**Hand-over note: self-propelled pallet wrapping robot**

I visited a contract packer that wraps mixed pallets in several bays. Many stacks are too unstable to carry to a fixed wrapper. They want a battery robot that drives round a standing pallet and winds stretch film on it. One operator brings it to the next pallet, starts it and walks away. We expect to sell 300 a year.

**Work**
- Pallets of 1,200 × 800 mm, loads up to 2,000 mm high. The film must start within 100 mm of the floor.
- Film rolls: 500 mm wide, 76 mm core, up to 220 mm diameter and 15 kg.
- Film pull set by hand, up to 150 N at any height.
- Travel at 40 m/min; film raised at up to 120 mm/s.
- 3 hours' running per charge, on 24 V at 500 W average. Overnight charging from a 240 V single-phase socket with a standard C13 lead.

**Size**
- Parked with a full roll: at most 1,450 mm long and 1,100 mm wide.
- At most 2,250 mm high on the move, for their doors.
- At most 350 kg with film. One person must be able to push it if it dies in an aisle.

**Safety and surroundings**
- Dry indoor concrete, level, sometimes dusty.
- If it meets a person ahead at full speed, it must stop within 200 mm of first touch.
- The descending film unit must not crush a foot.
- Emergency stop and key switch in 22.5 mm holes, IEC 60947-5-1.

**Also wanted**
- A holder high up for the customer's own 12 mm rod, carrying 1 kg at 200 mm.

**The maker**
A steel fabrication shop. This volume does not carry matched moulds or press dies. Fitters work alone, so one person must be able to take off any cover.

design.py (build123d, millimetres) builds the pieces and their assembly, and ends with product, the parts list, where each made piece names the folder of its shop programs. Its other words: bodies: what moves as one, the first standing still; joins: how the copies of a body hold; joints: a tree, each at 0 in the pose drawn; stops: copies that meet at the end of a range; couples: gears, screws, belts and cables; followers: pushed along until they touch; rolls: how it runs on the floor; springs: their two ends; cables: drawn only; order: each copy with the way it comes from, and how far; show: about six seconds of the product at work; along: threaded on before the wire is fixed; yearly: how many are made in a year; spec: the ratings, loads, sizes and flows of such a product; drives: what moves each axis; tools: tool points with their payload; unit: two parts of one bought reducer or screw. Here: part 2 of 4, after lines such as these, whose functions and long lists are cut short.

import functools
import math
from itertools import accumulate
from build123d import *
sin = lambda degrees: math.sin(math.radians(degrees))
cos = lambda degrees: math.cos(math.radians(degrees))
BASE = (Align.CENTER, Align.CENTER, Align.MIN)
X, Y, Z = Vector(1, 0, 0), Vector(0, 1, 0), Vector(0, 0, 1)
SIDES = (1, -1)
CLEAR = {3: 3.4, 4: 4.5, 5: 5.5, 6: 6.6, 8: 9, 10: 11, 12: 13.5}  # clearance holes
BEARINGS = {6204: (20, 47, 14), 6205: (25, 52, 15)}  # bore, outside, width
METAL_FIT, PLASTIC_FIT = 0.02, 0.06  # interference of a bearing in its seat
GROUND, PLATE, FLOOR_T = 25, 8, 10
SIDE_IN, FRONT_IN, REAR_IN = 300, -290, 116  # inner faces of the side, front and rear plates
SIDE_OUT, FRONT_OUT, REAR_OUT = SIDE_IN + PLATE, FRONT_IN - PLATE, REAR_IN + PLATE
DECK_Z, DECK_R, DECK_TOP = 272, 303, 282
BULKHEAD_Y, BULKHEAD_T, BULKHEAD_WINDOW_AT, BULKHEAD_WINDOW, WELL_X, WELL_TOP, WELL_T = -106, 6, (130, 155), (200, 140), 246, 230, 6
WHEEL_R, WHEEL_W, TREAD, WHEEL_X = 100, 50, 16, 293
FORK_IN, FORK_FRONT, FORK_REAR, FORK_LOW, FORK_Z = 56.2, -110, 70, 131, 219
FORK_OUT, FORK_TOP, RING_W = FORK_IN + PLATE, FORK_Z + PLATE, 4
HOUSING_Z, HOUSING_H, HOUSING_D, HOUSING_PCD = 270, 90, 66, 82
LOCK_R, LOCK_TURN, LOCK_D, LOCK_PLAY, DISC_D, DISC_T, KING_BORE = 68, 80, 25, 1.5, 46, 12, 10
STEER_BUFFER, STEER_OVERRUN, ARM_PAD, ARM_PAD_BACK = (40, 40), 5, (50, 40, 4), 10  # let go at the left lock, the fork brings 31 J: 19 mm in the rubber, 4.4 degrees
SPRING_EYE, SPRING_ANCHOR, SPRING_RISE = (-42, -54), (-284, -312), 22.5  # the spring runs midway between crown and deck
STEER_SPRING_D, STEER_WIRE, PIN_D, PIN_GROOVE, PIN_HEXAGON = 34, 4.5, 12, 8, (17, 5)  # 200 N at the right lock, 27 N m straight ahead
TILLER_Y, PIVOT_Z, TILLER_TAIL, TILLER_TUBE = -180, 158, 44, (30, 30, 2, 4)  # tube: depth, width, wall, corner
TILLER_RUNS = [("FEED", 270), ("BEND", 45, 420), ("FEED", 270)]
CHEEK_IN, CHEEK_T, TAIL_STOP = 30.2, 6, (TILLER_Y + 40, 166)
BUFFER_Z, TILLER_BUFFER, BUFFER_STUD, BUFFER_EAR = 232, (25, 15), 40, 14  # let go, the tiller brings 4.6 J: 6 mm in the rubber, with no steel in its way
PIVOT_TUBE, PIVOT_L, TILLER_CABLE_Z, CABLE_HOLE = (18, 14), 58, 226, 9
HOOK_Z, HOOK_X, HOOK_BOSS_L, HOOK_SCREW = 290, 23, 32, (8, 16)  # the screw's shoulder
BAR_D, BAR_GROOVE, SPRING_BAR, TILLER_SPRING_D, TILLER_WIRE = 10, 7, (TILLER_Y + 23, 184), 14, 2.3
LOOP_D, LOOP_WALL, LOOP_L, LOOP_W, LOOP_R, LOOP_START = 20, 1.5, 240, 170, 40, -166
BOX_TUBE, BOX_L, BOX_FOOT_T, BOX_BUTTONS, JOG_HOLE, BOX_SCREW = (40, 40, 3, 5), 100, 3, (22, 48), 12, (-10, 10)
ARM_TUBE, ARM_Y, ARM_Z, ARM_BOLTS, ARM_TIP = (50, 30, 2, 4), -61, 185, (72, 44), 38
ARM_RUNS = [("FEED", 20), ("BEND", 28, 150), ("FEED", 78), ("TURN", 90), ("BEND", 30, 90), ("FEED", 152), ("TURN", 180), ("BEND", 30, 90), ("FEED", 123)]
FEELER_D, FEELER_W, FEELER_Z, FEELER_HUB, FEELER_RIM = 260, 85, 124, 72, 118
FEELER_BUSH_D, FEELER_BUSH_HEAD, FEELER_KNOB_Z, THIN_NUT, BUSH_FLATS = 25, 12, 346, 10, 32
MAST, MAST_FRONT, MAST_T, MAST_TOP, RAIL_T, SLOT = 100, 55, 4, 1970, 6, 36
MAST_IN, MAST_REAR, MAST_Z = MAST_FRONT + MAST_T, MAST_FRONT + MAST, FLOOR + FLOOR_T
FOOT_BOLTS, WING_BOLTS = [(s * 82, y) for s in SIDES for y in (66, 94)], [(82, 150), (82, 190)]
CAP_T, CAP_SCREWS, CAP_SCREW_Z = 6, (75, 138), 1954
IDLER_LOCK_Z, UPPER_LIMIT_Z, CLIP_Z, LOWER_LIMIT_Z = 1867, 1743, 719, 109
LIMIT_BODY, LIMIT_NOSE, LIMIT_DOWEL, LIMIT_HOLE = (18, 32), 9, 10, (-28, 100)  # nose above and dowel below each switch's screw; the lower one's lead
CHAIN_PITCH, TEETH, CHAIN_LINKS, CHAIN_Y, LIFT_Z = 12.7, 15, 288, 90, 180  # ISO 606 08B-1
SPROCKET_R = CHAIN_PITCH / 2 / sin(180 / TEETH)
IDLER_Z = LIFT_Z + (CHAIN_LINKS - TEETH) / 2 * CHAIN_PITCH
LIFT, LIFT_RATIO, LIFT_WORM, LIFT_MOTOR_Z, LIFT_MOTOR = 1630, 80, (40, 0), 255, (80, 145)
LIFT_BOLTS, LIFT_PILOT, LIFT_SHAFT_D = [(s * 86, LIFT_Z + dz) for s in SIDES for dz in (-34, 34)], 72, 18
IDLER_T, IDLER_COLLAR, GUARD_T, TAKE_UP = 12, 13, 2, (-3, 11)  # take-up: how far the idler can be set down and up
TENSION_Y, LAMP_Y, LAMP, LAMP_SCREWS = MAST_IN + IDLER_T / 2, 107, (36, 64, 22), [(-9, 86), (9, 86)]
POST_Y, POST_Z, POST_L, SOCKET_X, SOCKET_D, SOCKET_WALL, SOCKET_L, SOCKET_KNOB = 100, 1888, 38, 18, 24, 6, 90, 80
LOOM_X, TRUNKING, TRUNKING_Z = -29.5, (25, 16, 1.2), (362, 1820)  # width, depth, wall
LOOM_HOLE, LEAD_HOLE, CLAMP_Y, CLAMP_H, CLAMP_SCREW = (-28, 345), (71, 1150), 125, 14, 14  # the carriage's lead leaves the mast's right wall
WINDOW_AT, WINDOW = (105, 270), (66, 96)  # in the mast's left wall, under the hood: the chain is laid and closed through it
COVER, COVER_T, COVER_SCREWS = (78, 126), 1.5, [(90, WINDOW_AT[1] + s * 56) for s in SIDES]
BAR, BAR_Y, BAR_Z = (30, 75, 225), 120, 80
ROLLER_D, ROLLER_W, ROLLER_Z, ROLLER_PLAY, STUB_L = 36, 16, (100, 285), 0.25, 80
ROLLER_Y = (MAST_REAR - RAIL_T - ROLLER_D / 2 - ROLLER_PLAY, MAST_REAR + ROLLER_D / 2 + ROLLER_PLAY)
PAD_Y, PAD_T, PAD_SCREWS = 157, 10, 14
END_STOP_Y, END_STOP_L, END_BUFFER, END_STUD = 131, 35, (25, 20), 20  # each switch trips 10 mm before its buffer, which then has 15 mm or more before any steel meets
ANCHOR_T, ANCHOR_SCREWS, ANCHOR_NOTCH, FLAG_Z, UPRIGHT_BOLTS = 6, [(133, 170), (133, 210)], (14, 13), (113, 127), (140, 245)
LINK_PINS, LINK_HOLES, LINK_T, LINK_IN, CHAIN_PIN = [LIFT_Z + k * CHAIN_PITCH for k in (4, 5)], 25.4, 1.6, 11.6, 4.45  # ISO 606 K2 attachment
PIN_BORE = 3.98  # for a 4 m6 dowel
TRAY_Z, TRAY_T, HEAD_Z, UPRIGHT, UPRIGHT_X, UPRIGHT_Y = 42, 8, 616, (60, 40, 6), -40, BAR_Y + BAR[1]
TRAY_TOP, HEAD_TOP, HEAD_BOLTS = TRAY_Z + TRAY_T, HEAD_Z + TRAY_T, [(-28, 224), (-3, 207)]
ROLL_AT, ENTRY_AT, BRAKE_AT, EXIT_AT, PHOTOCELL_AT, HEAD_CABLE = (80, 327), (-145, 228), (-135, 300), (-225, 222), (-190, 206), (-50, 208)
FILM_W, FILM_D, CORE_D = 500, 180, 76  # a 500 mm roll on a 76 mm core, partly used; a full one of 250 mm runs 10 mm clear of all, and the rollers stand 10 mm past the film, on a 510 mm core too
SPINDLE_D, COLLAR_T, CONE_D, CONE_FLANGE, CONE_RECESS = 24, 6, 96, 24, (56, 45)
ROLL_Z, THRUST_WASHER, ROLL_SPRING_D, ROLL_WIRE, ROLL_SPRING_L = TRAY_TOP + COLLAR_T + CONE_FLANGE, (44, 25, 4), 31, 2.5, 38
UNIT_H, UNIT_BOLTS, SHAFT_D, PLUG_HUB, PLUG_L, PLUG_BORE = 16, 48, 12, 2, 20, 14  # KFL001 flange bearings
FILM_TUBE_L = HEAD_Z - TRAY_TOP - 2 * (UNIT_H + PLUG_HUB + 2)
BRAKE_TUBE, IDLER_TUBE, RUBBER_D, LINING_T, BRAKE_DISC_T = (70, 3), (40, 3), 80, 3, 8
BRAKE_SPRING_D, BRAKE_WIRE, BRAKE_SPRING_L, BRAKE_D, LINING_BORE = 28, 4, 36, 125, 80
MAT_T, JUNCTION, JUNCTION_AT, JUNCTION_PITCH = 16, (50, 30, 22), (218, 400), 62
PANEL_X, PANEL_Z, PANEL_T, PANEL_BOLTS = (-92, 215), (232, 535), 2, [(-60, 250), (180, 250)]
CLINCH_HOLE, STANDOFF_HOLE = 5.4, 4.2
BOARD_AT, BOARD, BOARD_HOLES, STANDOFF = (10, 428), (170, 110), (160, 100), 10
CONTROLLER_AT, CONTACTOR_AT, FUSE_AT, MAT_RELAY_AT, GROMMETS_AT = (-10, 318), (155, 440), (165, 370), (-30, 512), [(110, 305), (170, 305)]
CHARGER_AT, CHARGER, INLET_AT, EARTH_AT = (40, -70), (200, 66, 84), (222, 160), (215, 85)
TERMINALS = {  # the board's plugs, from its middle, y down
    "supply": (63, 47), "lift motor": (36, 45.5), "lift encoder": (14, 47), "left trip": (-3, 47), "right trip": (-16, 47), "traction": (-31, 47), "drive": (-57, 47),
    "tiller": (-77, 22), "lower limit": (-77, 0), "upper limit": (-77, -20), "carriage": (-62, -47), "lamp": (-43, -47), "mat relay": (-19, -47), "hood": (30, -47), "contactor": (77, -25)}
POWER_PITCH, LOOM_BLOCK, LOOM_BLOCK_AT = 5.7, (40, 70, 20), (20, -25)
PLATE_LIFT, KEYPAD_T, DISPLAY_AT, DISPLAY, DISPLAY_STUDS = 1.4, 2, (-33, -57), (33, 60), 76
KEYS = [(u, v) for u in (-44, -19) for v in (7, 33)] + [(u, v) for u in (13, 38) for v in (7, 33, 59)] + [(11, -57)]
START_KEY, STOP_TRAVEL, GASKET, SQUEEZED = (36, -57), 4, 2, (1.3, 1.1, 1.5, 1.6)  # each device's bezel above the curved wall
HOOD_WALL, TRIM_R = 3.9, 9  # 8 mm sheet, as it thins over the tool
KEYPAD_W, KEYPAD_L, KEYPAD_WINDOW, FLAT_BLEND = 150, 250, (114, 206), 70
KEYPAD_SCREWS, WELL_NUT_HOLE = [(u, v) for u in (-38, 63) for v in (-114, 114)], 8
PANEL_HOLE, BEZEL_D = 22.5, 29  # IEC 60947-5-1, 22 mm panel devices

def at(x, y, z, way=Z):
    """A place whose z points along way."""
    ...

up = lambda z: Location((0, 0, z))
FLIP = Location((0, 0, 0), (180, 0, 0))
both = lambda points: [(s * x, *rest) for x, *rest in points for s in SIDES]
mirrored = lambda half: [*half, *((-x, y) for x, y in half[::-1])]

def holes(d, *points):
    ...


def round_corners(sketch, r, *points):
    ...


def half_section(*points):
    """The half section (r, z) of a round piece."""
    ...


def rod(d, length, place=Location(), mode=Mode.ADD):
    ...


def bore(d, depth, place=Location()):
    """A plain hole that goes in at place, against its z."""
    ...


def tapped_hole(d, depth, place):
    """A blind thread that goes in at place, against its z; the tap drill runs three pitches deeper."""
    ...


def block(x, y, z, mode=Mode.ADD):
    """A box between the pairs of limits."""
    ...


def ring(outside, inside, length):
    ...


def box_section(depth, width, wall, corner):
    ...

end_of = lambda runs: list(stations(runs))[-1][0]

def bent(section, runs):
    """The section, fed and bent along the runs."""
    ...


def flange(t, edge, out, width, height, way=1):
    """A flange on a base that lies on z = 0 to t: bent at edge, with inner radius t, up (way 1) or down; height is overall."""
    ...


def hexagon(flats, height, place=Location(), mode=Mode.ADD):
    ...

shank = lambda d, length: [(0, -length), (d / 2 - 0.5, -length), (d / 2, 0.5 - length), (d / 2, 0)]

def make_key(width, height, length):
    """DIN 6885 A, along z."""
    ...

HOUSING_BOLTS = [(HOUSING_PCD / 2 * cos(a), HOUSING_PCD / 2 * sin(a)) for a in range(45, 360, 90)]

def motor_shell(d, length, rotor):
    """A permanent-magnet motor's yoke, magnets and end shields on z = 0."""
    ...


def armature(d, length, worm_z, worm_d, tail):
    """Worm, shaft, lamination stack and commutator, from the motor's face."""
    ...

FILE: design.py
def make_roll_spring():
    return ring(ROLL_SPRING_D, ROLL_SPRING_D - 2 * ROLL_WIRE, ROLL_SPRING_L)


# ---------------------------------------------------------------- steering fork, drawn straight ahead about the kingpin
ARM_HOLES = [(s * ARM_BOLTS[0] / 2, t * ARM_BOLTS[1] / 2) for s in SIDES for t in SIDES]
LOCK_AT, FORK_CABLE = (LOCK_R * cos(LOCK_TURN), LOCK_R * sin(LOCK_TURN)), (-46, 207)
HOUSING_TOP = HOUSING_Z + HOUSING_H


def fork_side_outline():
    with BuildSketch() as s:
        Polygon((FORK_FRONT, FORK_Z), (FORK_FRONT, FORK_LOW), (-FORK_REAR, FORK_LOW), (0, 58), (FORK_REAR, FORK_LOW), (FORK_REAR, FORK_Z), align=None)
        round_corners(s, 28, (0, 58))
        round_corners(s, 8, (-FORK_REAR, FORK_LOW), (FORK_REAR, FORK_LOW))
        holes(CLEAR[8], (0, WHEEL_R))
    return s.sketch


def make_left_fork_plate():
    with BuildPart() as p:
        extrude(fork_side_outline(), PLATE)
    return p.part


def make_right_fork_plate():
    with BuildPart() as p:
        with BuildSketch():
            add(fork_side_outline())
            with Locations((ARM_Y, ARM_Z)):
                holes(8, *ARM_HOLES)
        extrude(amount=PLATE)
    return p.part


def make_fork_front():
    """It stands before the crown, and its ear carries the tiller's buffer."""
    ear = (BUFFER_EAR, BUFFER_Z + BUFFER_EAR)
    with BuildPart() as p:
        with BuildSketch() as s:
            Polygon(*mirrored([(FORK_OUT, FORK_LOW), (FORK_OUT, FORK_TOP), (BUFFER_EAR, FORK_TOP), ear]), align=None)
            round_corners(s, 10, *both([ear]))
            holes(8, (0, BUFFER_Z))
            holes(CABLE_HOLE, FORK_CABLE)
        extrude(amount=PLATE)
    return p.part


def make_fork_crown():
    with BuildPart() as p:
        with BuildSketch():
            Polygon(*mirrored([(FORK_OUT, FORK_FRONT), (FORK_OUT, FORK_REAR), (44, FORK_REAR), (28, LOCK_R + LOCK_D)]), align=None)
            holes(30.3, (0, 0))
            holes(LOCK_D + 0.3, LOCK_AT)
            holes(CLEAR[8], SPRING_EYE)
        extrude(amount=PLATE)
    return p.part


def make_crown_disc():
    """It steadies the kingpin, and its lobe the lock pin."""
    with BuildPart() as p:
        with BuildSketch():
            Circle(DISC_D / 2)
            SlotCenterPoint((LOCK_AT[0] / 2, LOCK_AT[1] / 2), LOCK_AT, LOCK_D + 20)
            holes(30.3, (0, 0))
            holes(LOCK_D + 0.3, LOCK_AT)
        extrude(amount=DISC_T)
    return p.part


def make_kingpin():
    """From the crown's underside: spigot, shoulder, 6205 seats, M20 thread; hollow for the tiller's cable."""
    collar, seat, top, r = FORK_TOP + DISC_T - FORK_Z, HOUSING_Z - FORK_Z, HOUSING_TOP - FORK_Z - 1, BEARINGS[6205][0] / 2
    with BuildPart() as p:
        revolve(half_section((KING_BORE / 2, 2), (14.5, 2), (15, 2.5), (15, collar), (16.5, collar), (16.5, seat), (r, seat), (r, top - 1), (r - 1, top),
                             (10, top), (10, top + 28.5), (8.5, top + 30), (KING_BORE / 2, top + 30)), Axis.Z)
    return p.part


def make_cable_bush():
    """A rubber sleeve with its flange above z = 0."""
    with BuildPart() as p:
        revolve(half_section((3, -10), (4.6, -10), (KING_BORE / 2 + 0.2, -8), (KING_BORE / 2 + 0.2, 0), (7, 0), (7, 1.5), (3, 1.5)), Axis.Z)
    return p.part


def make_lock_pin():
    with BuildPart() as p:
        rod(LOCK_D, DECK_TOP - FORK_Z - 4)
    return p.part


def make_kingpin_housing():
    _, seat, deep = BEARINGS[6205]
    r, s, flange_z = HOUSING_D / 2, (seat - METAL_FIT) / 2, DECK_TOP - HOUSING_Z
    with BuildPart() as p:
        revolve(half_section((s + 0.5, 0), (r - 1, 0), (r, 1), (r, flange_z), (50, flange_z), (50, flange_z + 10), (r, flange_z + 10), (r, HOUSING_H - 1), (r - 1, HOUSING_H),
                             (s + 0.5, HOUSING_H), (s, HOUSING_H - 0.5), (s, HOUSING_H - deep), (23, HOUSING_H - deep), (23, deep), (s, deep), (s, 0.5)), Axis.Z)
        for x, y in HOUSING_BOLTS:
            bore(CLEAR[8], 10, at(x, y, flange_z + 10))
    return p.part


def spacer(outside, inside, length):
    """A turned ring with a lead-in at each end of its bore."""
    with BuildPart() as p:
        revolve(half_section((inside / 2 + 0.4, 0), (outside / 2, 0), (outside / 2, length), (inside / 2 + 0.4, length), (inside / 2, length - 0.4), (inside / 2, 0.4)), Axis.Z)
    return p.part


def make_kingpin_spacer():
    return spacer(32, 25.2, HOUSING_H - 2 * BEARINGS[6205][2])


def tapped_pin(d, length, thread):
    """A pin that screws hold between two plates."""
    with BuildPart() as p:
        revolve(half_section((0, 0), (d / 2 - 0.6, 0), (d / 2, 0.6), (d / 2, length - 0.6), (d / 2 - 0.6, length), (0, length)), Axis.Z)
        tapped_hole(thread, 2 * thread, up(length))
        tapped_hole(thread, 2 * thread, FLIP)
    return p.part


def make_kingpin_washer():
    return spacer(32, 20.2, RING_W)


def make_front_axle():
    return tapped_pin(BEARINGS[6204][0], 2 * FORK_IN, 8)


def make_axle_ring():
    return spacer(28, 20.2, RING_W)


def make_wheel_spacer():
    return spacer(28, 20.2, WHEEL_W - 2 * BEARINGS[6204][2])


def make_spring_pin():
    """Its hexagon stands on z = 0 and takes a spanner; M8 stud below, groove for the hook above."""
    r, neck, groove, top = PIN_D / 2, PIN_GROOVE / 2, (SPRING_RISE - 2.5, SPRING_RISE + 2.5), SPRING_RISE + 8
    with BuildPart() as p:
        hexagon(*PIN_HEXAGON)
        revolve(half_section((0, -22), (3, -22), (4, -21), (4, 0), (r, 0), (r, groove[0]), (neck, groove[0]), (neck, groove[1]), (r, groove[1]), (r, top - 1), (r - 1, top), (0, top)), Axis.Z)
    return p.part


# ---------------------------------------------------------------- tiller
TILLER_FOOT = PIVOT_Z - TILLER_TAIL
STOP_REACH = math.dist(TAIL_STOP, (TILLER_Y, PIVOT_Z))
TILLER_DROP = round(math.degrees(math.acos((TILLER_TUBE[0] + PIN_D) / 2 / STOP_REACH) + math.asin((TAIL_STOP[1] - PIVOT_Z) / STOP_REACH)), 1)


def make_cheek():
    rear, nose = FORK_FRONT - PLATE, [(TILLER_Y + 12, 186), (TILLER_Y - 17, 170), (TILLER_Y - 17, 144), (TILLER_Y + 12, FORK_LOW)]
    with BuildPart() as p:
        with BuildSketch() as s:
            Polygon((rear, FORK_LOW), (rear, 214), (TILLER_Y + 12, 214), *nose, align=None)
            round_corners(s, 8, (TILLER_Y + 12, 214), *nose)
            holes(CLEAR[6], (TILLER_Y, PIVOT_Z), TAIL_STOP)
        extrude(amount=CHEEK_T)
    return p.part


def make_cheek_pin():
    return tapped_pin(PIN_D - 0.04, 2 * CHEEK_IN, 6)


def make_spring_bar():
    """About its middle, with a groove for each spring's hook."""
    r, neck = BAR_D / 2, BAR_GROOVE / 2
    half = [(r, HOOK_X - 1.5), (neck, HOOK_X - 1.5), (neck, HOOK_X + 1.5), (r, HOOK_X + 1.5), (r, CHEEK_IN - 0.6), (r - 0.6, CHEEK_IN), (0, CHEEK_IN)]
    with BuildPart() as p:
        revolve(half_section(*((a, -b) for a, b in half[::-1]), *half), Axis.Z)
    return p.part


def make_hook_boss():
    """Welded through the tiller, and tapped for the springs' two shoulder screws."""
    return ring(PIN_D, 6, HOOK_BOSS_L)


def make_tiller():
    """Up z from its foot, leaning back toward x."""
    with BuildPart() as p:
        add(bent(box_section(*TILLER_TUBE), TILLER_RUNS))
        bore(PIVOT_TUBE[0] + 0.2, 40, at(0, 20, TILLER_TAIL, Y))
        bore(PIN_D + 0.2, 40, at(0, 20, HOOK_Z - TILLER_FOOT, Y))
        bore(CABLE_HOLE, 10, at(0, 20, TILLER_CABLE_Z - TILLER_FOOT, Y))
    return p.part


def make_pivot_tube():
    return spacer(*PIVOT_TUBE, PIVOT_L)


def make_pivot_bush():
    """Flanged plain bearing, 12 x 14 x 12."""
    with BuildPart() as p:
        revolve(half_section((6.02, -11), (7.02, -11), (7.02, 0), (9, 0), (9, 1), (6.02, 1)), Axis.Z)
    return p.part


LOOP_RUNS = [("FEED", LOOP_W - LOOP_R - TILLER_TUBE[1] / 2), ("BEND", 90, LOOP_R), ("FEED", LOOP_L - 2 * LOOP_R), ("BEND", 90, LOOP_R), ("FEED", LOOP_W - LOOP_R - BOX_TUBE[1] / 2)]


def make_handle_loop():
    with BuildSketch() as tube:
        Circle(LOOP_D / 2)
        Circle(LOOP_D / 2 - LOOP_WALL, mode=Mode.SUBTRACT)
    return bent(tube.sketch, LOOP_RUNS)


def make_box_foot():
    with BuildPart() as p:
        with BuildSketch():
            RectangleRounded(*BOX_TUBE[:2], BOX_TUBE[3])
            RectangleRounded(*(side - 2 * TILLER_TUBE[2] for side in TILLER_TUBE[:2]), 3, mode=Mode.SUBTRACT)
        extrude(amount=BOX_FOOT_T)
    return p.part


def make_button_box():
    with BuildPart() as p:
        extrude(box_section(*BOX_TUBE), BOX_L)
        for z in BOX_BUTTONS:
            bore(JOG_HOLE, 6, at(BOX_TUBE[0] / 2, 0, z, X))
        bore(4, BOX_TUBE[1], at(BOX_SCREW[0], BOX_TUBE[1] / 2, BOX_SCREW[1], Y))
    return p.part


def make_box_plug():
    depth, width, wall, corner = BOX_TUBE
    with BuildPart() as p:
        extrude(box_section(depth - 2 * wall + 0.08, width - 2 * wall + 0.08, 1.5, corner - wall), -14)
        with BuildSketch():
            RectangleRounded(depth, width, corner)
        extrude(amount=5)
        fillet(p.edges().group_by(Axis.Z)[-1], 3)
    return p.part


def make_jog_button():
    with BuildPart() as p:
        revolve(half_section((0, -14), (6, -14), (6, 0), (8.5, 0), (7.5, 2), (4.5, 2), (4.5, 4), (0, 4)), Axis.Z)
    return p.part


# ---------------------------------------------------------------- feeler
ARM_SPINDLE = end_of(ARM_RUNS) * up(-ARM_TIP)
ARM_TOP = ARM_Z + ARM_SPINDLE.position.Y + ARM_TUBE[1] / 2
FEELER_FOOT = FEELER_Z - FEELER_HUB / 2 - THIN_NUT - 4


def make_feeler_arm():
    """Out along z from its flange, turning forward toward x and rising toward y."""
    with BuildPart() as p:
        add(bent(box_section(*ARM_TUBE), ARM_RUNS))
        bore(FEELER_BUSH_D, 40, ARM_SPINDLE * at(0, 20, 0, Y))
    return p.part


def make_arm_flange():
    with BuildPart() as p:
        with BuildSketch():
            RectangleRounded(ARM_BOLTS[0] + 24, ARM_BOLTS[1] + 24, 8)
            holes(CLEAR[8], *ARM_HOLES)
        extrude(amount=PLATE)
    return p.part


def make_arm_cap():
    with BuildPart() as p:
        with BuildSketch():
            RectangleRounded(*ARM_TUBE[:2], ARM_TUBE[3])
        extrude(amount=ARM_TUBE[2])
    return p.part


def make_arm_pad():
    """It spreads the buffer's blow over the tube's flank."""
    with BuildPart() as p:
        with BuildSketch():
            RectangleRounded(*ARM_PAD[:2], 4)
        extrude(amount=ARM_PAD[2])
    return p.part


def make_buffer_seat():
    """Round bar under the steering buffer, which stands on z = 0; it is mitred to the chassis's front plate."""
    with BuildPart() as p:
        rod(STEER_BUFFER[0], 2 * SEAT_L, up(-2 * SEAT_L))
        split(bisect_by=Plane((0, 0, -SEAT_L), z_dir=(-sin(SEAT_MITRE), 0, cos(SEAT_MITRE))))
        bore(8, 2 * SEAT_L)
    return p.part


def make_feeler_bush():
    """Hexagon head below z = 0, tapped M20."""
    with BuildPart() as p:
        hexagon(BUSH_FLATS, FEELER_BUSH_HEAD, up(-FEELER_BUSH_HEAD))
        revolve(half_section((0, 0), (FEELER_BUSH_D / 2 + 0.03, 0), (FEELER_BUSH_D / 2 + 0.03, 29.2), (FEELER_BUSH_D / 2 - 0.4, 29.7), (0, 29.7)), Axis.Z)
        bore(20, 50, up(30))
    return p.part


def make_feeler_spindle():
    """M20 from its foot to the knob's M12 stud."""
    top = FEELER_KNOB_Z - FEELER_FOOT
    with BuildPart() as p:
        revolve(half_section((0, 0), (8.5, 0), (10, 1.5), (10, top - 1.5), (8.5, top), (6, top), (6, top + 19), (5, top + 20), (0, top + 20)), Axis.Z)
    return p.part


def make_feeler_tyre():
    """3.00-4 foam tyre with a diamond tread."""
    r, w, bead = FEELER_D / 2 - 3, FEELER_W / 2, FEELER_RIM / 2 - 3
    with BuildPart() as p:
        with BuildSketch(Plane.XZ) as s:
            Polygon((bead, -w + 9), (bead + 3, -w + 9), (bead + 22, -w), (r, -w), (r, w), (bead + 22, w), (bead + 3, w - 9), (bead, w - 9), align=None)
            round_corners(s, 36, (r, -w), (r, w))
        revolve(axis=Axis.Z)
        studs = []
        for row, lean in enumerate((-48, -32, -16, 0, 16, 32, 48)):
            seat = Location((r - 52 + 51 * cos(lean), 0, 47.5 * sin(lean)), (0, 90 - 1.15 * lean, 0))
            stud = Solid.make_box(11.4, 11.4, 8, Plane((-5.7, -5.7, -4))).moved(seat * Location((0, 0, 0), (0, 0, 45)))
            studs += [stud.moved(Location((0, 0, 0), (0, 0, 10 * k + 5 * row))) for k in range(36)]
        add(studs)
    return p.part


def make_feeler_rim():
    r, w, hub = FEELER_RIM / 2, FEELER_W / 2 - 9, FEELER_HUB / 2 - 1
    side = [(14.05, hub), (21, hub), (21, 8), (r - 14, 8), (r - 6, w + 2), (r, w + 2), (r, w), (r - 3, w)]
    with BuildPart() as p:
        revolve(half_section(*((a, -b) for a, b in side), *side[::-1]), Axis.Z)
    return p.part


def make_feeler_sleeve():
    """The inner rings of the wheel's two bearings, and their spacer."""
    w = FEELER_HUB / 2
    with BuildPart() as p:
        revolve(half_section((10.03, -w), (14, -w), (14, w), (10.03, w)), Axis.Z)
    return p.part


# ---------------------------------------------------------------- mast and lift
RAIL_Y, MAST_L, MAST_INSIDE = MAST_REAR - RAIL_T, MAST_TOP - MAST_Z, MAST / 2 - MAST_T
LIFT_FACE, LIMITS = MAST_FRONT - PLATE, (UPPER_LIMIT_Z, LOWER_LIMIT_Z)
SPROCKET_W, CHAIN_W, CHAIN_H, CHAIN_ROLLER = 7.2, 17, 11.8, 8.5  # the chain's width is over its pins
LIFT_KEY, LIFT_SEAT, LIFT_END = (6, 6, 18), CHAIN_Y - 22, CHAIN_Y + 3  # DIN 6885


def make_mast_channel():
    """Its front wall lies on z = 0, its legs rise along z, and its y runs down the mast from the floor."""
    leg, wall = RAIL_Y - MAST_FRONT, lambda x, z: at(x, -z, MAST_T)
    side = lambda s, y, z: at(s * MAST / 2, -z, y - MAST_FRONT, X * s)
    with BuildPart() as p:
        block((MAST_T - MAST_INSIDE, MAST_INSIDE - MAST_T), (-MAST_TOP, -MAST_Z), (0, MAST_T))
        for s in SIDES:
            add(flange(MAST_T, (s * (MAST_INSIDE - MAST_T), -(MAST_TOP + MAST_Z) / 2), X * s, MAST_L, leg))
            for y in CAP_SCREWS:
                bore(CLEAR[6], MAST_T, side(s, y, CAP_SCREW_Z))
        for z in (IDLER_LOCK_Z, UPPER_LIMIT_Z, CLIP_Z, LOWER_LIMIT_Z):
            bore(CLEAR[6], MAST_T, wall(0, z))
        for z in LIMITS:
            bore(PIN_BORE, MAST_T, wall(0, z - LIMIT_DOWEL))
        bore(CABLE_HOLE, MAST_T, wall(*LIMIT_HOLE))
        bore(LIFT_PILOT - 2, MAST_T, wall(0, LIFT_Z))  # the gearmotor goes in and out with its sprocket on
        bore(20, MAST_T, wall(*LOOM_HOLE))
        bore(CLEAR[8], MAST_T, side(1, POST_Y, POST_Z))
        bore(CABLE_HOLE, MAST_T, side(-1, *LEAD_HOLE))
        bore(4, MAST_T, side(-1, CLAMP_Y, LEAD_HOLE[1] + CLAMP_SCREW))
        for y, z in COVER_SCREWS:
            bore(4, MAST_T, side(1, y, z))
        with BuildSketch(side(1, *WINDOW_AT)):
            RectangleRounded(*WINDOW[::-1], 3)
        extrude(amount=-MAST_T, mode=Mode.SUBTRACT)
    return p.part


def make_window_cover():
    with BuildPart() as p:
        with BuildSketch():
            with Locations(WINDOW_AT):
                RectangleRounded(*COVER, 6)
            holes(CLEAR[4], *COVER_SCREWS)
        extrude(amount=COVER_T)
    return p.part


def make_rail():
    with BuildPart() as p:
        Box((MAST - SLOT) / 2, RAIL_T, MAST_L, align=BASE)
    return p.part


def make_mast_foot():
    with BuildPart() as p:
        with BuildSketch() as s:
            Polygon(*mirrored([(100, LIFT_FACE), (100, REAR_IN - 1), (58, REAR_IN - 1), (58, REAR_OUT + 4), (54, MAST_REAR + 5)]), align=None)
            holes(CLEAR[10], *FOOT_BOLTS)
            holes(8, (0, END_STOP_Y))
        extrude(amount=FLOOR_T)
    return p.part


def make_mast_wing():
    with BuildPart() as p:
        with BuildSketch() as s:
            corners = [(100, WING_BOLTS[0][1] - 16), (100, WING_BOLTS[1][1] + 14)]
            Polygon((MAST / 2, corners[0][1] - 20), *corners, (MAST / 2, corners[1][1]), align=None)
            round_corners(s, 8, *corners)
            holes(10, *WING_BOLTS)
        extrude(amount=FLOOR_T)
    return p.part


def make_motor_plate():
    with BuildPart() as p:
        with BuildSketch():
            RectangleRounded(200, 100, 8)
            holes(LIFT_PILOT + 0.3, (0, 0))
            holes(8, *((x, z - LIFT_Z) for x, z in LIFT_BOLTS))
        extrude(amount=PLATE)
    return p.part


def make_mast_cap():
    """Drawn upside down: its top lies on z = 0."""
    half, tabs = MAST_INSIDE - 0.5 - 2 * CAP_T, (MAST_IN + 7, RAIL_Y - 1)
    with BuildPart() as p:
        with BuildSketch():
            Polygon(*mirrored([(half, MAST_FRONT), (half, MAST_REAR)]), align=None)
            holes(CLEAR[6], (0, TENSION_Y))
            holes(CLEAR[4], *LAMP_SCREWS)
            holes(8, (0, END_STOP_Y))
            holes(CABLE_HOLE, (0, LAMP_Y))
        extrude(amount=CAP_T)
        for s in SIDES:
            add(flange(CAP_T, (s * half, sum(tabs) / 2), X * s, tabs[1] - tabs[0], 34))
        for y in CAP_SCREWS:
            bore(6, MAST, at(MAST / 2, y, MAST_TOP + CAP_T - CAP_SCREW_Z, X))
    return p.part


IDLER_PLATE = (IDLER_LOCK_Z - TAKE_UP[1] - 17, MAST_TOP - 18)


def make_idler_plate():
    with BuildPart() as p:
        with BuildSketch():
            with Locations((0, sum(IDLER_PLATE) / 2)):
                RectangleRounded(40, IDLER_PLATE[1] - IDLER_PLATE[0], 4)
            holes(10, (0, IDLER_Z))
            with Locations((0, IDLER_LOCK_Z - sum(TAKE_UP) / 2)):
                SlotCenterToCenter(TAKE_UP[1] - TAKE_UP[0], 9, rotation=90, mode=Mode.SUBTRACT)
        extrude(amount=IDLER_T)
        tapped_hole(6, 24, at(0, IDLER_PLATE[1], IDLER_T / 2, Y))
    return p.part


def sprocket_teeth():
    """ISO 606 08B-1, 15 teeth, about z = 0; only the rollers' seats are drawn."""
    with BuildPart() as p:
        with BuildSketch():
            Circle(SPROCKET_R + 2.6)
            with PolarLocations(SPROCKET_R, TEETH, 180):
                Circle(CHAIN_ROLLER / 2 + 0.05, mode=Mode.SUBTRACT)
        extrude(amount=SPROCKET_W / 2, both=True)
    return p.part


def make_drive_sprocket():
    with BuildPart() as p:
        add(sprocket_teeth())
        rod(44, CHAIN_Y - LIFT_SEAT, up(LIFT_SEAT - CHAIN_Y))
        bore(LIFT_SHAFT_D, 40, up(5))
        block((0, LIFT_SHAFT_D / 2 + 2.8), (-3, 3), (-40, 5), Mode.SUBTRACT)
    return p.part


def make_idler_sprocket():
    with BuildPart() as p:
        add(sprocket_teeth())
        rod(42, 12, up(-6))
        bore(20.1, 12, up(6))
        bore(24.1, 6, up(3))
    return p.part


def make_idler_sleeve():
    """The idler's inner ring, with its long collar."""
    foot = MAST_IN + IDLER_T - CHAIN_Y
    with BuildPart() as p:
        revolve(half_section((5.1, foot), (10, foot), (10, -2.95), (12, -2.95), (12, 2.95), (10, 2.95), (10, IDLER_COLLAR), (5.1, IDLER_COLLAR)), Axis.Z)
    return p.part


def make_sprocket_guard():
    """It turns with the sprocket and covers the chain's nip from the mast's slot."""
    return ring(LIFT_PILOT - 4, CLEAR[6], GUARD_T)


def make_idler_guard():
    """It covers the upper nip; its y points down, and it is cut back where the chain anchor comes up."""
    with BuildPart() as p:
        with BuildSketch() as s:
            Polygon((-36, -34), (36, -34), (36, 16), (11, 16), (11, 34), (-36, 34), align=None)
            fillet(s.vertices(), 5)
            holes(CLEAR[10], (0, 0))
        extrude(amount=GUARD_T)
    return p.part

def make_chain():
    """From the lower sprocket's middle up y: two rows of link plates, and the rollers."""
    span = IDLER_Z - LIFT_Z
    with BuildPart() as p:
        with BuildSketch(Plane.XY.offset(SPROCKET_W / 2 + 0.3)):
            with Locations((0, span / 2)):
                SlotCenterToCenter(span, 2 * SPROCKET_R + CHAIN_H, rotation=90)
                SlotCenterToCenter(span, 2 * SPROCKET_R - CHAIN_H, rotation=90, mode=Mode.SUBTRACT)
        extrude(amount=(CHAIN_W - SPROCKET_W) / 2 - 0.3)
        mirror(about=Plane.XY)
        rising = [(-SPROCKET_R, k * CHAIN_PITCH) for k in range(2, int(span / CHAIN_PITCH) - 1)]
        wrap = [(-SPROCKET_R * cos(360 / TEETH * k), -SPROCKET_R * sin(360 / TEETH * k)) for k in range(TEETH // 2 + 1)]
        with Locations(*rising, *wrap, *((-x, span - y) for x, y in rising + wrap)):
            Cylinder(CHAIN_ROLLER / 2, SPROCKET_W + 1)
        rod(CHAIN_ROLLER + 0.1, SPROCKET_W, at(*wrap[0], -SPROCKET_W / 2))  # the first roller on the lifting side lies in its seat; the others have play
        pins = [z - LIFT_Z for z in LINK_PINS]
        for s in SIDES:  # the place of the connecting link
            block((-SPROCKET_R - CHAIN_H, CHAIN_H - SPROCKET_R), (pins[0] - CHAIN_H / 2, pins[1] + CHAIN_H / 2), (s * (LINK_IN / 2 - 0.1), s * CHAIN_W), Mode.SUBTRACT)
        with Locations(*((-SPROCKET_R, y) for y in pins)):
            Cylinder(CHAIN_PIN / 2 + 0.03, CHAIN_W, mode=Mode.SUBTRACT)
    return p.part


def make_lift_gearbox():
    """Size 40 worm gearbox: z runs from its flange face toward the mast, y is up."""
    worm_x, worm_z, top = -LIFT_WORM[0], LIFT_WORM[1] - LIFT_FACE, LIFT_MOTOR_Z - LIFT_Z
    with BuildPart() as p:
        with BuildSketch():
            RectangleRounded(200, 100, 8)
            holes(CLEAR[8], *((x, z - LIFT_Z) for x, z in LIFT_BOLTS))
        extrude(amount=-PLATE)
        with BuildSketch():
            RectangleRounded(96, 96, 22)
        extrude(amount=worm_z - 32)
        rod(LIFT_PILOT, 6)
        rod(50, top + 48, at(worm_x, -48, worm_z, Y))
        rod(LIFT_MOTOR[0] - 4, 10, at(worm_x, top - 10, worm_z, Y))
        bore(22.1, 80, up(6))
        bore(70, 30, up(worm_z + 15))
        bore(26, top + 28, at(worm_x, top, worm_z, Y))
        bore(15.1, top + 42, at(worm_x, top, worm_z, Y))
    return p.part


def make_lift_shaft():
    """Its z runs from the flange face; the worm wheel is a plain disc."""
    wheel, seat, end = LIFT_WORM[1] - LIFT_FACE, LIFT_SEAT - LIFT_FACE, LIFT_END - LIFT_FACE
    with BuildPart() as p:
        rod(22, seat + 72, up(-72))
        rod(2 * LIFT_WORM[0] - 21, 29.8, up(wheel - 14.9))
        rod(LIFT_SHAFT_D, end - seat, up(seat))
        add(make_key(*LIFT_KEY).moved(Location((LIFT_SHAFT_D / 2 - 3.5, 0, (seat + end) / 2))), mode=Mode.SUBTRACT)
        tapped_hole(6, 14, up(end))
    return p.part


def make_lift_motor():
    return motor_shell(*LIFT_MOTOR, 54)


def make_lift_rotor():
    return armature(54, LIFT_MOTOR[1], LIFT_Z - LIFT_MOTOR_Z, 20, 14)


def make_lift_encoder():
    with BuildPart() as p:
        revolve(half_section((7.6, 0), (27, 0), (27, 20), (24, 24), (0, 24), (0, 16), (7.6, 16)), Axis.Z)
    return p.part


def make_end_washer(outside, inside, thick):
    return ring(outside, inside, thick)


def make_limit_switch():
    """Inductive, on the mast's front wall at z = 0, where a dowel clocks it; its nose looks at the heads of the trolley's flag screws."""
    reach = BAR_Y - 8 - 1.5 - MAST_IN
    with BuildPart() as p:
        with BuildSketch():
            RectangleRounded(*LIMIT_BODY, 3)
        extrude(amount=reach - 14)
        rod(11.8, reach, at(0, -LIMIT_NOSE, 0))
        bore(6, 15, FLIP)
        bore(4.1, 5, at(0, LIMIT_DOWEL, 0, -Z))
    return p.part


def make_cable_clip():
    """Its lip holds the trunking down."""
    edge, deep = LOOM_X + TRUNKING[0] / 2, TRUNKING[1]
    with BuildPart() as p:
        with BuildSketch(Plane.XZ):
            Polygon((9, 0), (9, deep + 3), (edge - 6, deep + 3), (edge - 6, deep), (edge, deep), (edge, 0), align=None)
        extrude(amount=7, both=True)
        bore(6, 14, FLIP)
    return p.part


def make_trunking():
    """It keeps the mast's leads off the chain, and is pierced where two of them leave; base and lid are one."""
    wide, deep, wall = TRUNKING
    with BuildPart() as p:
        with BuildSketch():
            Rectangle(wide, deep)
            Rectangle(wide - 2 * wall, deep - 2 * wall, mode=Mode.SUBTRACT)
        extrude(amount=TRUNKING_Z[1] - TRUNKING_Z[0])
        for s, y, z in ((-1, *LEAD_HOLE), (1, MAST_IN + deep / 2, UPPER_LIMIT_Z)):
            bore(5, wall, at(s * wide / 2, y - MAST_IN - deep / 2, z - TRUNKING_Z[0], X * s))
    return p.part


def make_lamp():
    with BuildPart() as p:
        with BuildSketch():
            RectangleRounded(*LAMP[:2], 4)
        extrude(amount=LAMP[2], taper=3)
        fillet(p.edges().group_by(Axis.Z)[-1], 2)
        for x, y in LAMP_SCREWS:
            bore(4, 12, at(x, y - LAMP_Y, 0, -Z))
    return p.part


def make_accessory_post():
    """A cone on an M8 stud that ends well short of the chain, with a cross bore for the socket and a thread for the set screw that holds it."""
    with BuildPart() as p:
        revolve(half_section((0, -9), (3.3, -9), (4, -8.3), (4, 0), (22, 0), (22, 4), (20, 28), (14, POST_L), (0, POST_L)), Axis.Z)
        bore(SOCKET_D + 0.2, 60, at(30, 0, SOCKET_X, X))
        bore(6, POST_L - SOCKET_X, up(POST_L))
    return p.part


def make_accessory_socket():
    """The knob clamps a 12 mm rod in it."""
    with BuildPart() as p:
        add(ring(SOCKET_D, SOCKET_D - 2 * SOCKET_WALL, SOCKET_L))
        bore(6, SOCKET_D / 2, at(0, SOCKET_D / 2, SOCKET_KNOB, Y))
    return p.part


def make_set_screw():
    """ISO 4026 M6 x 8."""
    with BuildPart() as p:
        revolve(half_section(*shank(6, 8), (0, 0)), Axis.Z)
        hexagon(3, 3, up(-3), Mode.SUBTRACT)
    return p.part


def make_lead_clamp():
    """On z = 0; it grips the lead along y, and takes the weight of its loop."""
    with BuildPart() as p:
        block((-6, CLAMP_SCREW + 6), (-6, 6), (0, 4))
        block((-6, 6), (-6, 6), (0, CLAMP_H + 6))
        bore(CLEAR[4], 4, at(CLAMP_SCREW, 0, 4))
        bore(4.1, 12, at(0, 6, CLAMP_H, Y))
    return p.part


# ---------------------------------------------------------------- trolley and film carriage, drawn at the bottom
BAR_TOP, HUB_W = BAR_Z + BAR[2], 5
ROLLER_X = BAR[0] / 2 + 0.2
CLIP_X = ROLLER_X + HUB_W + ROLLER_W + 0.2
PAD_HOLES = both([(PAD_SCREWS / 2, PAD_Y)])
unit_holes = lambda x, y, turn: [(x + s * UNIT_BOLTS / 2 * cos(turn), y + s * UNIT_BOLTS / 2 * sin(turn)) for s in SIDES]
FILM_ROLLERS = (ENTRY_AT, EXIT_AT, BRAKE_AT)
UNIT_HOLES = [hole for xy in FILM_ROLLERS for hole in unit_holes(*xy, 0)]
PHOTOCELL_SCREWS = [(PHOTOCELL_AT[0] + s * 12, PHOTOCELL_AT[1]) for s in SIDES]
JUNCTION_SCREWS = [(JUNCTION_AT[0], JUNCTION_AT[1] + s * JUNCTION_PITCH / 2) for s in SIDES]
FILM_TUBE_Z = TRAY_TOP + UNIT_H + PLUG_HUB + 2
DISC_Z = HEAD_TOP + LINING_T
KNOB_Z = DISC_Z + BRAKE_DISC_T + BRAKE_SPRING_L
CONE_TOP = ROLL_Z + FILM_W + CONE_FLANGE
ROLL_SPRING_Z = CONE_TOP - CONE_RECESS[1] + THRUST_WASHER[2]
SPINDLE_TOP = ROLL_SPRING_Z + ROLL_SPRING_L
LINK_SCREWS, LINK_X = [(CHAIN_Y + s * LINK_HOLES / 2, z) for s in SIDES for z in LINK_PINS], BAR[0] / 2 + ANCHOR_T


def make_trolley_bar():
    w, d, h = BAR
    place = lambda x, y, z, way: at(x, y - BAR_Y - d / 2, z - BAR_Z, way)
    with BuildPart() as p:
        Box(w, d, h, align=BASE)
        for y in ROLLER_Y:
            for z in ROLLER_Z:
                bore(SHAFT_D, w, place(w / 2, y, z, X))
        for z in UPRIGHT_BOLTS:
            tapped_hole(10, 20, place(0, UPRIGHT_Y, z, Y))
        for z in FLAG_Z:
            tapped_hole(8, 14, place(0, BAR_Y, z, -Y))
        for y, z in ANCHOR_SCREWS:
            tapped_hole(8, 14, place(w / 2, y, z, X))
        for x, y in PAD_HOLES:
            tapped_hole(5, 12, place(x, y, BAR_TOP, Z))
            tapped_hole(5, 12, place(x, y, BAR_Z, -Z))
    return p.part


def make_roller_axle():
    r, end = SHAFT_D / 2 + 0.015, STUB_L / 2
    half = [(r, CLIP_X - 1.5), (r - 0.5, CLIP_X), (4.5, CLIP_X), (4.5, CLIP_X + 1.15), (r - 0.5, CLIP_X + 1.15), (r - 0.5, end - 0.5), (r - 1, end), (0, end)]
    with BuildPart() as p:
        revolve(half_section(*((a, -b) for a, b in half[::-1]), *half), Axis.Z)
    return p.part


def make_guide_roller():
    r, end = ROLLER_D / 2, HUB_W + ROLLER_W
    with BuildPart() as p:
        revolve(half_section((6.6, 0), (10, 0), (10, HUB_W), (r - 1, HUB_W), (r, HUB_W + 1), (r, end - 1), (r - 1, end), (6.6, end), (6.1, end - 0.5), (6.1, 0.5)), Axis.Z)
    return p.part


def make_slide_pad():
    with BuildPart() as p:
        with BuildSketch():
            RectangleRounded(SLOT - 0.9, 24, 3)
            holes(CLEAR[5], *both([(PAD_SCREWS / 2, 0)]))
        extrude(amount=PAD_T)
    return p.part


def make_chain_anchor():
    """On the trolley bar's side; it reaches between the chain's runs, and the connecting link is screwed to it. Its notch passes the idler's teeth."""
    front, rear, low, high = CHAIN_Y - LINK_HOLES / 2 - 5, BAR_Y + 26, LINK_PINS[0] - 5, LINK_PINS[1] + 5
    foot = ANCHOR_SCREWS[0][1] - 12
    with BuildPart() as p:
        with BuildSketch() as s:
            Polygon((front, high), (front, low), (CHAIN_Y + 16, low), (BAR_Y, foot), (rear, foot), (rear, high), align=None)
            fillet(s.vertices(), 3)
            with Locations((CHAIN_Y, high)):
                RectangleRounded(ANCHOR_NOTCH[0], 2 * ANCHOR_NOTCH[1], 3, mode=Mode.SUBTRACT)
            holes(CLEAR[8], *ANCHOR_SCREWS)
            holes(4, *LINK_SCREWS)
        extrude(amount=ANCHOR_T)
    return p.part


def make_anchor_link():
    """The chain's connecting link with K2 attachments, about the chain's middle plane; its spring clip is left off."""
    inner, (low, high) = LINK_IN / 2, LINK_PINS
    ends = (low - CHAIN_H / 2 + 0.2, high + CHAIN_H / 2 - 0.2)
    with BuildPart() as p:
        for s in SIDES:
            block((LINK_X, SPROCKET_R + CHAIN_H / 2), (s * inner, s * (inner + LINK_T)), ends)
            block((LINK_X, LINK_X + LINK_T), (s * inner, s * (LINK_HOLES / 2 + 5)), ends)
        for z in LINK_PINS:
            rod(CHAIN_PIN, CHAIN_W, at(SPROCKET_R, -CHAIN_W / 2, z, Y))
        for y, z in LINK_SCREWS:
            bore(4.3, LINK_T, at(LINK_X + LINK_T, y - CHAIN_Y, z, X))
    return p.part


def make_upright():
    """Angle bar, corner on the z axis."""
    w, d, t = UPRIGHT
    with BuildPart() as p:
        with BuildSketch():
            Polygon((0, 0), (w, 0), (w, t), (t, t), (t, d), (0, d), align=None)
        extrude(amount=HEAD_Z - FLOOR_T - TRAY_TOP)
        for z in UPRIGHT_BOLTS:
            bore(CLEAR[10], t, at(-UPRIGHT_X, t, z - TRAY_TOP, Y))
        for y, z in JUNCTION_SCREWS:
            bore(4, t, at(0, y - UPRIGHT_Y, z - TRAY_TOP, -X))
    return p.part


def make_head_lug():
    w, d, _ = UPRIGHT
    with BuildPart() as p:
        with BuildSketch():
            with Locations((UPRIGHT_X, UPRIGHT_Y)):
                Polygon((0, 0), (w, 0), (w, 7), (w - 34, d), (0, d), align=None)
            holes(8, *HEAD_BOLTS)
        extrude(amount=FLOOR_T)
    return p.part


ROLLER_SIDE = [(BRAKE_AT[0] - 55, BRAKE_AT[1] + 68), (EXIT_AT[0] - 42, EXIT_AT[1] + 18), (EXIT_AT[0] - 42, UPRIGHT_Y)]


def tray_outline():
    x, y = ROLL_AT
    corners = [(x, UPRIGHT_Y), (x + 54, y - 24), (x + 54, y + 54), *ROLLER_SIDE]
    with BuildSketch() as s:
        Polygon(*corners, align=None)
        round_corners(s, 40, *corners[:4])
        round_corners(s, 14, *corners[4:])
    return s.sketch


def make_foot_mat():
    """Under the tray: when it meets a foot it opens the stop circuit, and then gives 10 mm while the lift runs out."""
    with BuildPart() as p:
        with BuildSketch():
            add(tray_outline())
            holes(24, ROLL_AT)
        extrude(amount=MAT_T)
    return p.part


def make_tray():
    with BuildPart() as p:
        with BuildSketch():
            add(tray_outline())
            holes(CLEAR[10], ROLL_AT)
            holes(6, *UNIT_HOLES)
        extrude(amount=TRAY_T)
    return p.part


def make_head_plate():
    """The brake lining runs on a bare ring of its top, so that plate and upright take the brake's heat."""
    corners = [(UPRIGHT_X + UPRIGHT[0], UPRIGHT_Y), (-16, UPRIGHT_Y + 43), (BRAKE_AT[0] + 69, BRAKE_AT[1] - 30), (BRAKE_AT[0] + 69, BRAKE_AT[1] + 68), *ROLLER_SIDE]
    with BuildPart() as p:
        with BuildSketch() as s:
            Polygon(*corners, align=None)
            round_corners(s, 30, *corners[1:5])
            round_corners(s, 14, corners[5])
            round_corners(s, 4, corners[0], corners[6])
            holes(CLEAR[8], *HEAD_BOLTS)
            holes(6, *UNIT_HOLES)
            holes(4, *PHOTOCELL_SCREWS)
            holes(16, BRAKE_AT)
            holes(CABLE_HOLE, HEAD_CABLE)
        extrude(amount=TRAY_T)
    return p.part


def make_roll_spindle():
    return tapped_pin(SPINDLE_D, SPINDLE_TOP - TRAY_TOP - COLLAR_T, 10)


def make_spindle_collar():
    """The lower cone drags on it: that keeps 11 to 16 N in the film ahead of the braked roller, and the roll from running on."""
    return ring(CONE_D, CLEAR[10], COLLAR_T)


def make_core_cone():
    """A slide fit on the spindle; below, it bears on the rim round its recess, and above, the recess takes the spring."""
    r, hole, rim, (recess, deep), tip = CORE_D / 2 - 0.2, SPINDLE_D / 2 + 0.2, CONE_D / 2, CONE_RECESS, CONE_FLANGE + 40
    with BuildPart() as p:
        revolve(half_section((hole, deep), (recess / 2, deep), (recess / 2, 0), (rim - 1, 0), (rim, 1), (rim, CONE_FLANGE), (r, CONE_FLANGE), (r, CONE_FLANGE + 16), (r - 6, tip),
                             (hole + 1, tip), (hole, tip - 1)), Axis.Z)
    return p.part


def make_film_roll():
    return ring(FILM_D, CORE_D, FILM_W)


def make_bearing_unit():
    """KFL001 housing with the outer ring."""
    with BuildPart() as p:
        with BuildSketch():
            SlotCenterToCenter(UNIT_BOLTS, 15)
            Ellipse(26, 19)
            holes(7, *both([(UNIT_BOLTS / 2, 0)]))
        extrude(amount=6)
        rod(35, 12)
        bore(18.1, 12, up(12))
        bore(22.1, 6, up(10))
    return p.part


def make_unit_ring():
    with BuildPart() as p:
        revolve(half_section((6, 2), (9, 2), (9, 4.05), (11, 4.05), (11, 9.95), (9, 9.95), (9, UNIT_H), (6, UNIT_H)), Axis.Z)
    return p.part


def roller_plug(tube):
    """Its rim bears on the tube's end at z = 0; its hub on the bearing."""
    d, wall = tube
    r, hole = d / 2 - wall + 0.54, PLUG_BORE / 2
    with BuildPart() as p:
        revolve(half_section((hole, 0.5 - PLUG_L), (hole + 0.5, -PLUG_L), (r - 0.6, -PLUG_L), (r, 1 - PLUG_L), (r, 0), (d / 2, 0), (d / 2, 2), (9, 2), (9, 2 + PLUG_HUB), (hole, 2 + PLUG_HUB)), Axis.Z)
    return p.part


def make_brake_plug():
    return roller_plug(BRAKE_TUBE)


def make_idler_plug():
    return roller_plug(IDLER_TUBE)


def roller_tube(d, wall):
    """Bored at each end for its plug."""
    with BuildPart() as p:
        add(ring(d, d - 2 * wall, FILM_TUBE_L))
        for end in (FLIP, up(FILM_TUBE_L)):
            bore(d - 2 * wall + 1, PLUG_L + 1, end)
    return p.part


def make_brake_tube():
    return roller_tube(*BRAKE_TUBE)


def make_idler_tube():
    return roller_tube(*IDLER_TUBE)


def make_rubber_cover():
    return ring(RUBBER_D, BRAKE_TUBE[0] + 0.1, FILM_TUBE_L)


FILM_TUBE_TOP = FILM_TUBE_Z + FILM_TUBE_L
CROSS_PIN_Z = DISC_Z + BRAKE_DISC_T / 2


def stub(end):
    """Pressed into its plug from behind, up to its head, before the plug goes into the tube; z = 0 is the tube's end."""
    seat, journal, shoulder = PLUG_BORE / 2 + 0.015, SHAFT_D / 2 - 0.01, 1.5 + PLUG_HUB
    with BuildPart() as p:
        revolve(half_section((0, -PLUG_L - 3), (9, -PLUG_L - 3), (9, -PLUG_L), (seat, -PLUG_L), (seat, shoulder - 1), (seat - 0.4, shoulder), (journal, shoulder),
                             (journal, end - 1), (journal - 1, end), (0, end)), Axis.Z)
    return p.part


def make_stub_shaft():
    return stub(PLUG_HUB + UNIT_H)


def make_brake_shaft():
    """Threaded M12 above the cross pin; its end bottoms in the knob at 170 N of film pull."""
    with BuildPart() as p:
        add(stub(KNOB_Z + 20 - FILM_TUBE_TOP))
        bore(PIN_BORE, SHAFT_D, at(SHAFT_D / 2, 0, CROSS_PIN_Z - FILM_TUBE_TOP, X))
    return p.part


def make_brake_lining():
    return ring(BRAKE_D, LINING_BORE, LINING_T)


def make_brake_disc():
    with BuildPart() as p:
        with BuildSketch():
            Circle(BRAKE_D / 2)
            Circle(SHAFT_D / 2 + 0.2, mode=Mode.SUBTRACT)
            SlotOverall(28, 5.6, mode=Mode.SUBTRACT)
        extrude(amount=BRAKE_DISC_T)
    return p.part


def make_dowel(d, length):
    with BuildPart() as p:
        rod(d, length)
    return p.part


def make_photocell():
    with BuildPart() as p:
        with BuildSketch():
            RectangleRounded(46, 18, 3)
            holes(CLEAR[4], *both([(12, 0)]))
        extrude(amount=30)
        rod(14, 3, at(-23, 0, 19, -X))
    return p.part


# ---------------------------------------------------------------- electrics
PANEL_Y = BULKHEAD_Y + PANEL_T
pair = lambda centre, pitch: [(centre[0] + s * pitch / 2, centre[1]) for s in SIDES]
PANEL_NUTS = pair(CONTROLLER_AT, 136) + pair(CONTACTOR_AT, 66) + pair(FUSE_AT, 72) + pair(MAT_RELAY_AT, 94)
BOARD_SCREWS = [(BOARD_AT[0] + s * BOARD_HOLES[0] / 2, BOARD_AT[1] + t * BOARD_HOLES[1] / 2) for s in SIDES for t in SIDES]
on_panel = lambda x, z, lift=0: at(x, PANEL_Y + lift, z, Y)  # its y points down


def make_electrical_panel():
    """Its back lies on z = 0; its y runs down from the floor."""
    flat = lambda points: [(x, -z) for x, z in points]
    with BuildPart() as p:
        with BuildSketch():
            Polygon(*flat([(PANEL_X[0], PANEL_Z[0]), (PANEL_X[1], PANEL_Z[0]), (PANEL_X[1], PANEL_Z[1]), (PANEL_X[0], PANEL_Z[1])])[::-1], align=None)
            holes(CLEAR[6], *flat(PANEL_BOLTS))
            holes(CLINCH_HOLE, *flat(PANEL_NUTS))
            holes(STANDOFF_HOLE, *flat(BOARD_SCREWS))
            holes(40, *flat(GROMMETS_AT))
        extrude(amount=PANEL_T)
        for x, out in zip(PANEL_X, (-X, X)):
            add(flange(PANEL_T, (x, -sum(PANEL_Z) / 2), out, PANEL_Z[1] - PANEL_Z[0], 20))
    return p.part


def make_clinch_nut():
    with BuildPart() as p:
        revolve(half_section((2, -0.9), (2.7, -0.9), (2.7, 0), (3.95, 0), (3.95, 2), (2, 2)), Axis.Z)
    return p.part


def make_standoff():
    return ring(STANDOFF_HOLE, 3, STANDOFF + PANEL_T)


def make_control_board():
    with BuildPart() as p:
        with BuildSketch():
            RectangleRounded(*BOARD, 3)
            with GridLocations(*BOARD_HOLES, 2, 2):
                Circle(1.6, mode=Mode.SUBTRACT)
            with Locations(TERMINALS["supply"]):  # for the power plugs' pegs
                holes(3, *both([(8, -3.2)]))
            with Locations(TERMINALS["lift motor"]):
                holes(3, *((3.2, s * 6.2) for s in SIDES))
        extrude(amount=1.6)
    return p.part


def eared_case(size, pitch, screw, studs=()):
    """A bought case on z = 0 with two ears, and terminal studs on top."""
    with BuildPart() as p:
        with BuildSketch():
            RectangleRounded(pitch + 14, min(size[1], 30), 4)
            holes(CLEAR[screw], *pair((0, 0), pitch))
        extrude(amount=4)
        with BuildSketch():
            RectangleRounded(*size[:2], 4)
        extrude(amount=size[2])
        for x, y in studs:
            rod(10, 8, at(x, y, size[2]))
    return p.part


CONTROLLER, CONTACTOR, FUSE, MAT_RELAY = (120, 76, 36), (50, 56, 52), (58, 52, 22), (80, 36, 36)
CONTROLLER_STUDS, CONTACTOR_STUDS, FUSE_STUDS = [(x, 24) for x in (45, 20, -20, -45)], [(x, y) for y in (14, -14) for x in (-13, 13)], [(-19, 0), (19, 0), (0, -17), (0, 17)]


def make_traction_controller():
    return eared_case(CONTROLLER, 136, 4, CONTROLLER_STUDS)


def make_contactor():
    return eared_case(CONTACTOR, 66, 4, CONTACTOR_STUDS)


def make_fuse_holder():
    return eared_case(FUSE, 72, 4, FUSE_STUDS)


def make_mat_relay():
    return eared_case(MAT_RELAY, 94, 4)


def make_loom_block():
    """Behind the keypad plate: the leads of the hood's devices meet its one loom here."""
    with BuildPart() as p:
        with BuildSketch():
            RectangleRounded(*LOOM_BLOCK[:2], 3)
        extrude(amount=-LOOM_BLOCK[2])
    return p.part


def make_junction_box():
    return eared_case(JUNCTION, JUNCTION_PITCH, 4)


def make_charger():
    with BuildPart() as p:
        add(eared_case(CHARGER, CHARGER[0] + 18, 6))
        with Locations((0, 0, CHARGER[2])):
            with GridLocations(1, 10, 1, 5):
                Box(CHARGER[0] - 30, 4, 16, mode=Mode.SUBTRACT)
    return p.part


def make_mains_inlet():
    """IEC 60320 C14, flange on z = 0."""
    with BuildPart() as p:
        with BuildSketch():
            SlotOverall(50, 22.5, rotation=90)
            holes(CLEAR[3], (0, 20), (0, -20))
        extrude(amount=3)
        with BuildSketch():
            RectangleRounded(19.4, 27.4, 3)
        extrude(amount=-22)
        block((-8, 8), (-12, 12), (-14, 3), Mode.SUBTRACT)
    return p.part


DISPLAY_HOLES = [(DISPLAY_AT[0], DISPLAY_AT[1] + s * DISPLAY_STUDS / 2) for s in SIDES]


def make_keypad_plate():
    with BuildPart() as p:
        with BuildSketch():
            RectangleRounded(KEYPAD_W, KEYPAD_L, 3)
            holes(CLEAR[4], *KEYPAD_SCREWS)
            holes(3, *DISPLAY_HOLES)
            with Locations(DISPLAY_AT):
                RectangleRounded(*DISPLAY, 1, mode=Mode.SUBTRACT)
            with Locations((0, 85)):
                SlotOverall(30, 6, mode=Mode.SUBTRACT)
        extrude(amount=KEYPAD_T)
    return p.part


def make_keypad_gasket():
    with BuildPart() as p:
        with BuildSketch():
            RectangleRounded(KEYPAD_W - 2, KEYPAD_L - 2, 3)
            RectangleRounded(*KEYPAD_WINDOW, TRIM_R, mode=Mode.SUBTRACT)
            holes(11.5, *KEYPAD_SCREWS)
        extrude(amount=GASKET)
    return p.part


def make_membrane_keypad():
    with BuildPart() as p:
        with BuildSketch():
            RectangleRounded(120, 206, 2)
            with Locations(DISPLAY_AT):
                Rectangle(*DISPLAY, mode=Mode.SUBTRACT)
        extrude(amount=0.8)
        for place, d in [*((key, 19) for key in KEYS), (START_KEY, 25)]:
            with Locations(place):
                Cone(d / 2, d / 2 - 2, 2, align=BASE)
    return p.part


def make_display():
    """Behind the plate at z = 0; its glass fills the window."""
    with BuildPart() as p:
        with BuildSketch():
            RectangleRounded(38, DISPLAY_STUDS + 8, 2)
            holes(CLEAR[3], *((0, s * DISPLAY_STUDS / 2) for s in SIDES))
        extrude(amount=-4)
        block((-18, 18), (-32, 32), (-12, 0))
        with BuildSketch():
            RectangleRounded(DISPLAY[0] - 0.6, DISPLAY[1] - 0.6, 1)
        extrude(amount=KEYPAD_T + 0.4)
    return p.part


def make_stud():
    with BuildPart() as p:
        rod(3, 10)
    return p.part


def make_well_nut():
    """M4, as set: its flange lies on z = 0 and limits the gasket's squeeze; its sleeve bulges behind the wall."""
    r = WELL_NUT_HOLE / 2
    with BuildPart() as p:
        revolve(half_section((2, -12.6), (r, -12.6), (r, -8), (r + 0.4, -6), (r + 0.4, -HOOD_WALL), (r, -HOOD_WALL), (r, 0), (5.5, 0), (5.5, PLATE_LIFT), (2, PLATE_LIFT)), Axis.Z)
    return p.part


def panel_device(*head):
    """A 22 mm panel device: contact block, M22 barrel and the head's profile above z = 0."""
    with BuildPart() as p:
        revolve(half_section((0, -42), (10, -42), (10, -18), (11, -18), (11, 0), *head), Axis.Z)
    return p.part


def make_stop_base():
    return panel_device((17, 0), (17, 3), (15, 5), (15, 12), (10.05, 12), (10.05, 2), (0, 2))


def make_stop_mushroom():
    with BuildPart() as p:
        revolve(half_section((0, -10), (10, -10), (10, 0), (13, 0), (13, 4), (20, 7), (20, 20), (0, 20)), Axis.Z)
        fillet(p.edges().group_by(Axis.Z)[-1], 6)
    return p.part


def make_key_switch():
    with BuildPart() as p:
        add(panel_device((BEZEL_D / 2, 0), (BEZEL_D / 2, 9), (12, 17), (0, 17)))
        block((-3.6, 3.6), (-1.1, 1.1), (0, 17), Mode.SUBTRACT)
    return p.part


def make_switch_key():
    """Its blade lies below z = 0."""
    with BuildPart() as p:
        block((-3.5, 3.5), (-1, 1), (-17, 12))
        with BuildSketch(Plane.XZ):
            with Locations((0, 20)):
                Ellipse(13, 11)
            holes(7, (0, 25))
        extrude(amount=2.5, both=True)
    return p.part


def make_key_ring():
    with BuildPart() as p:
        Torus(10, 0.8)
    return p.part


def make_push_button():
    return panel_device((BEZEL_D / 2, 0), (BEZEL_D / 2, 10), (13, 12), (11.5, 12), (11.5, 10), (11, 10), (11, 13), (0, 14))


def make_panel_nut():
    with BuildPart() as p:
        with BuildSketch():
            RegularPolygon(14.5, 12)
            Circle(11, mode=Mode.SUBTRACT)
        extrude(amount=7)
    return p.part


def make_rubber_pad(d, thick):
    with BuildPart() as p:
        rod(d, thick)
    return p.part
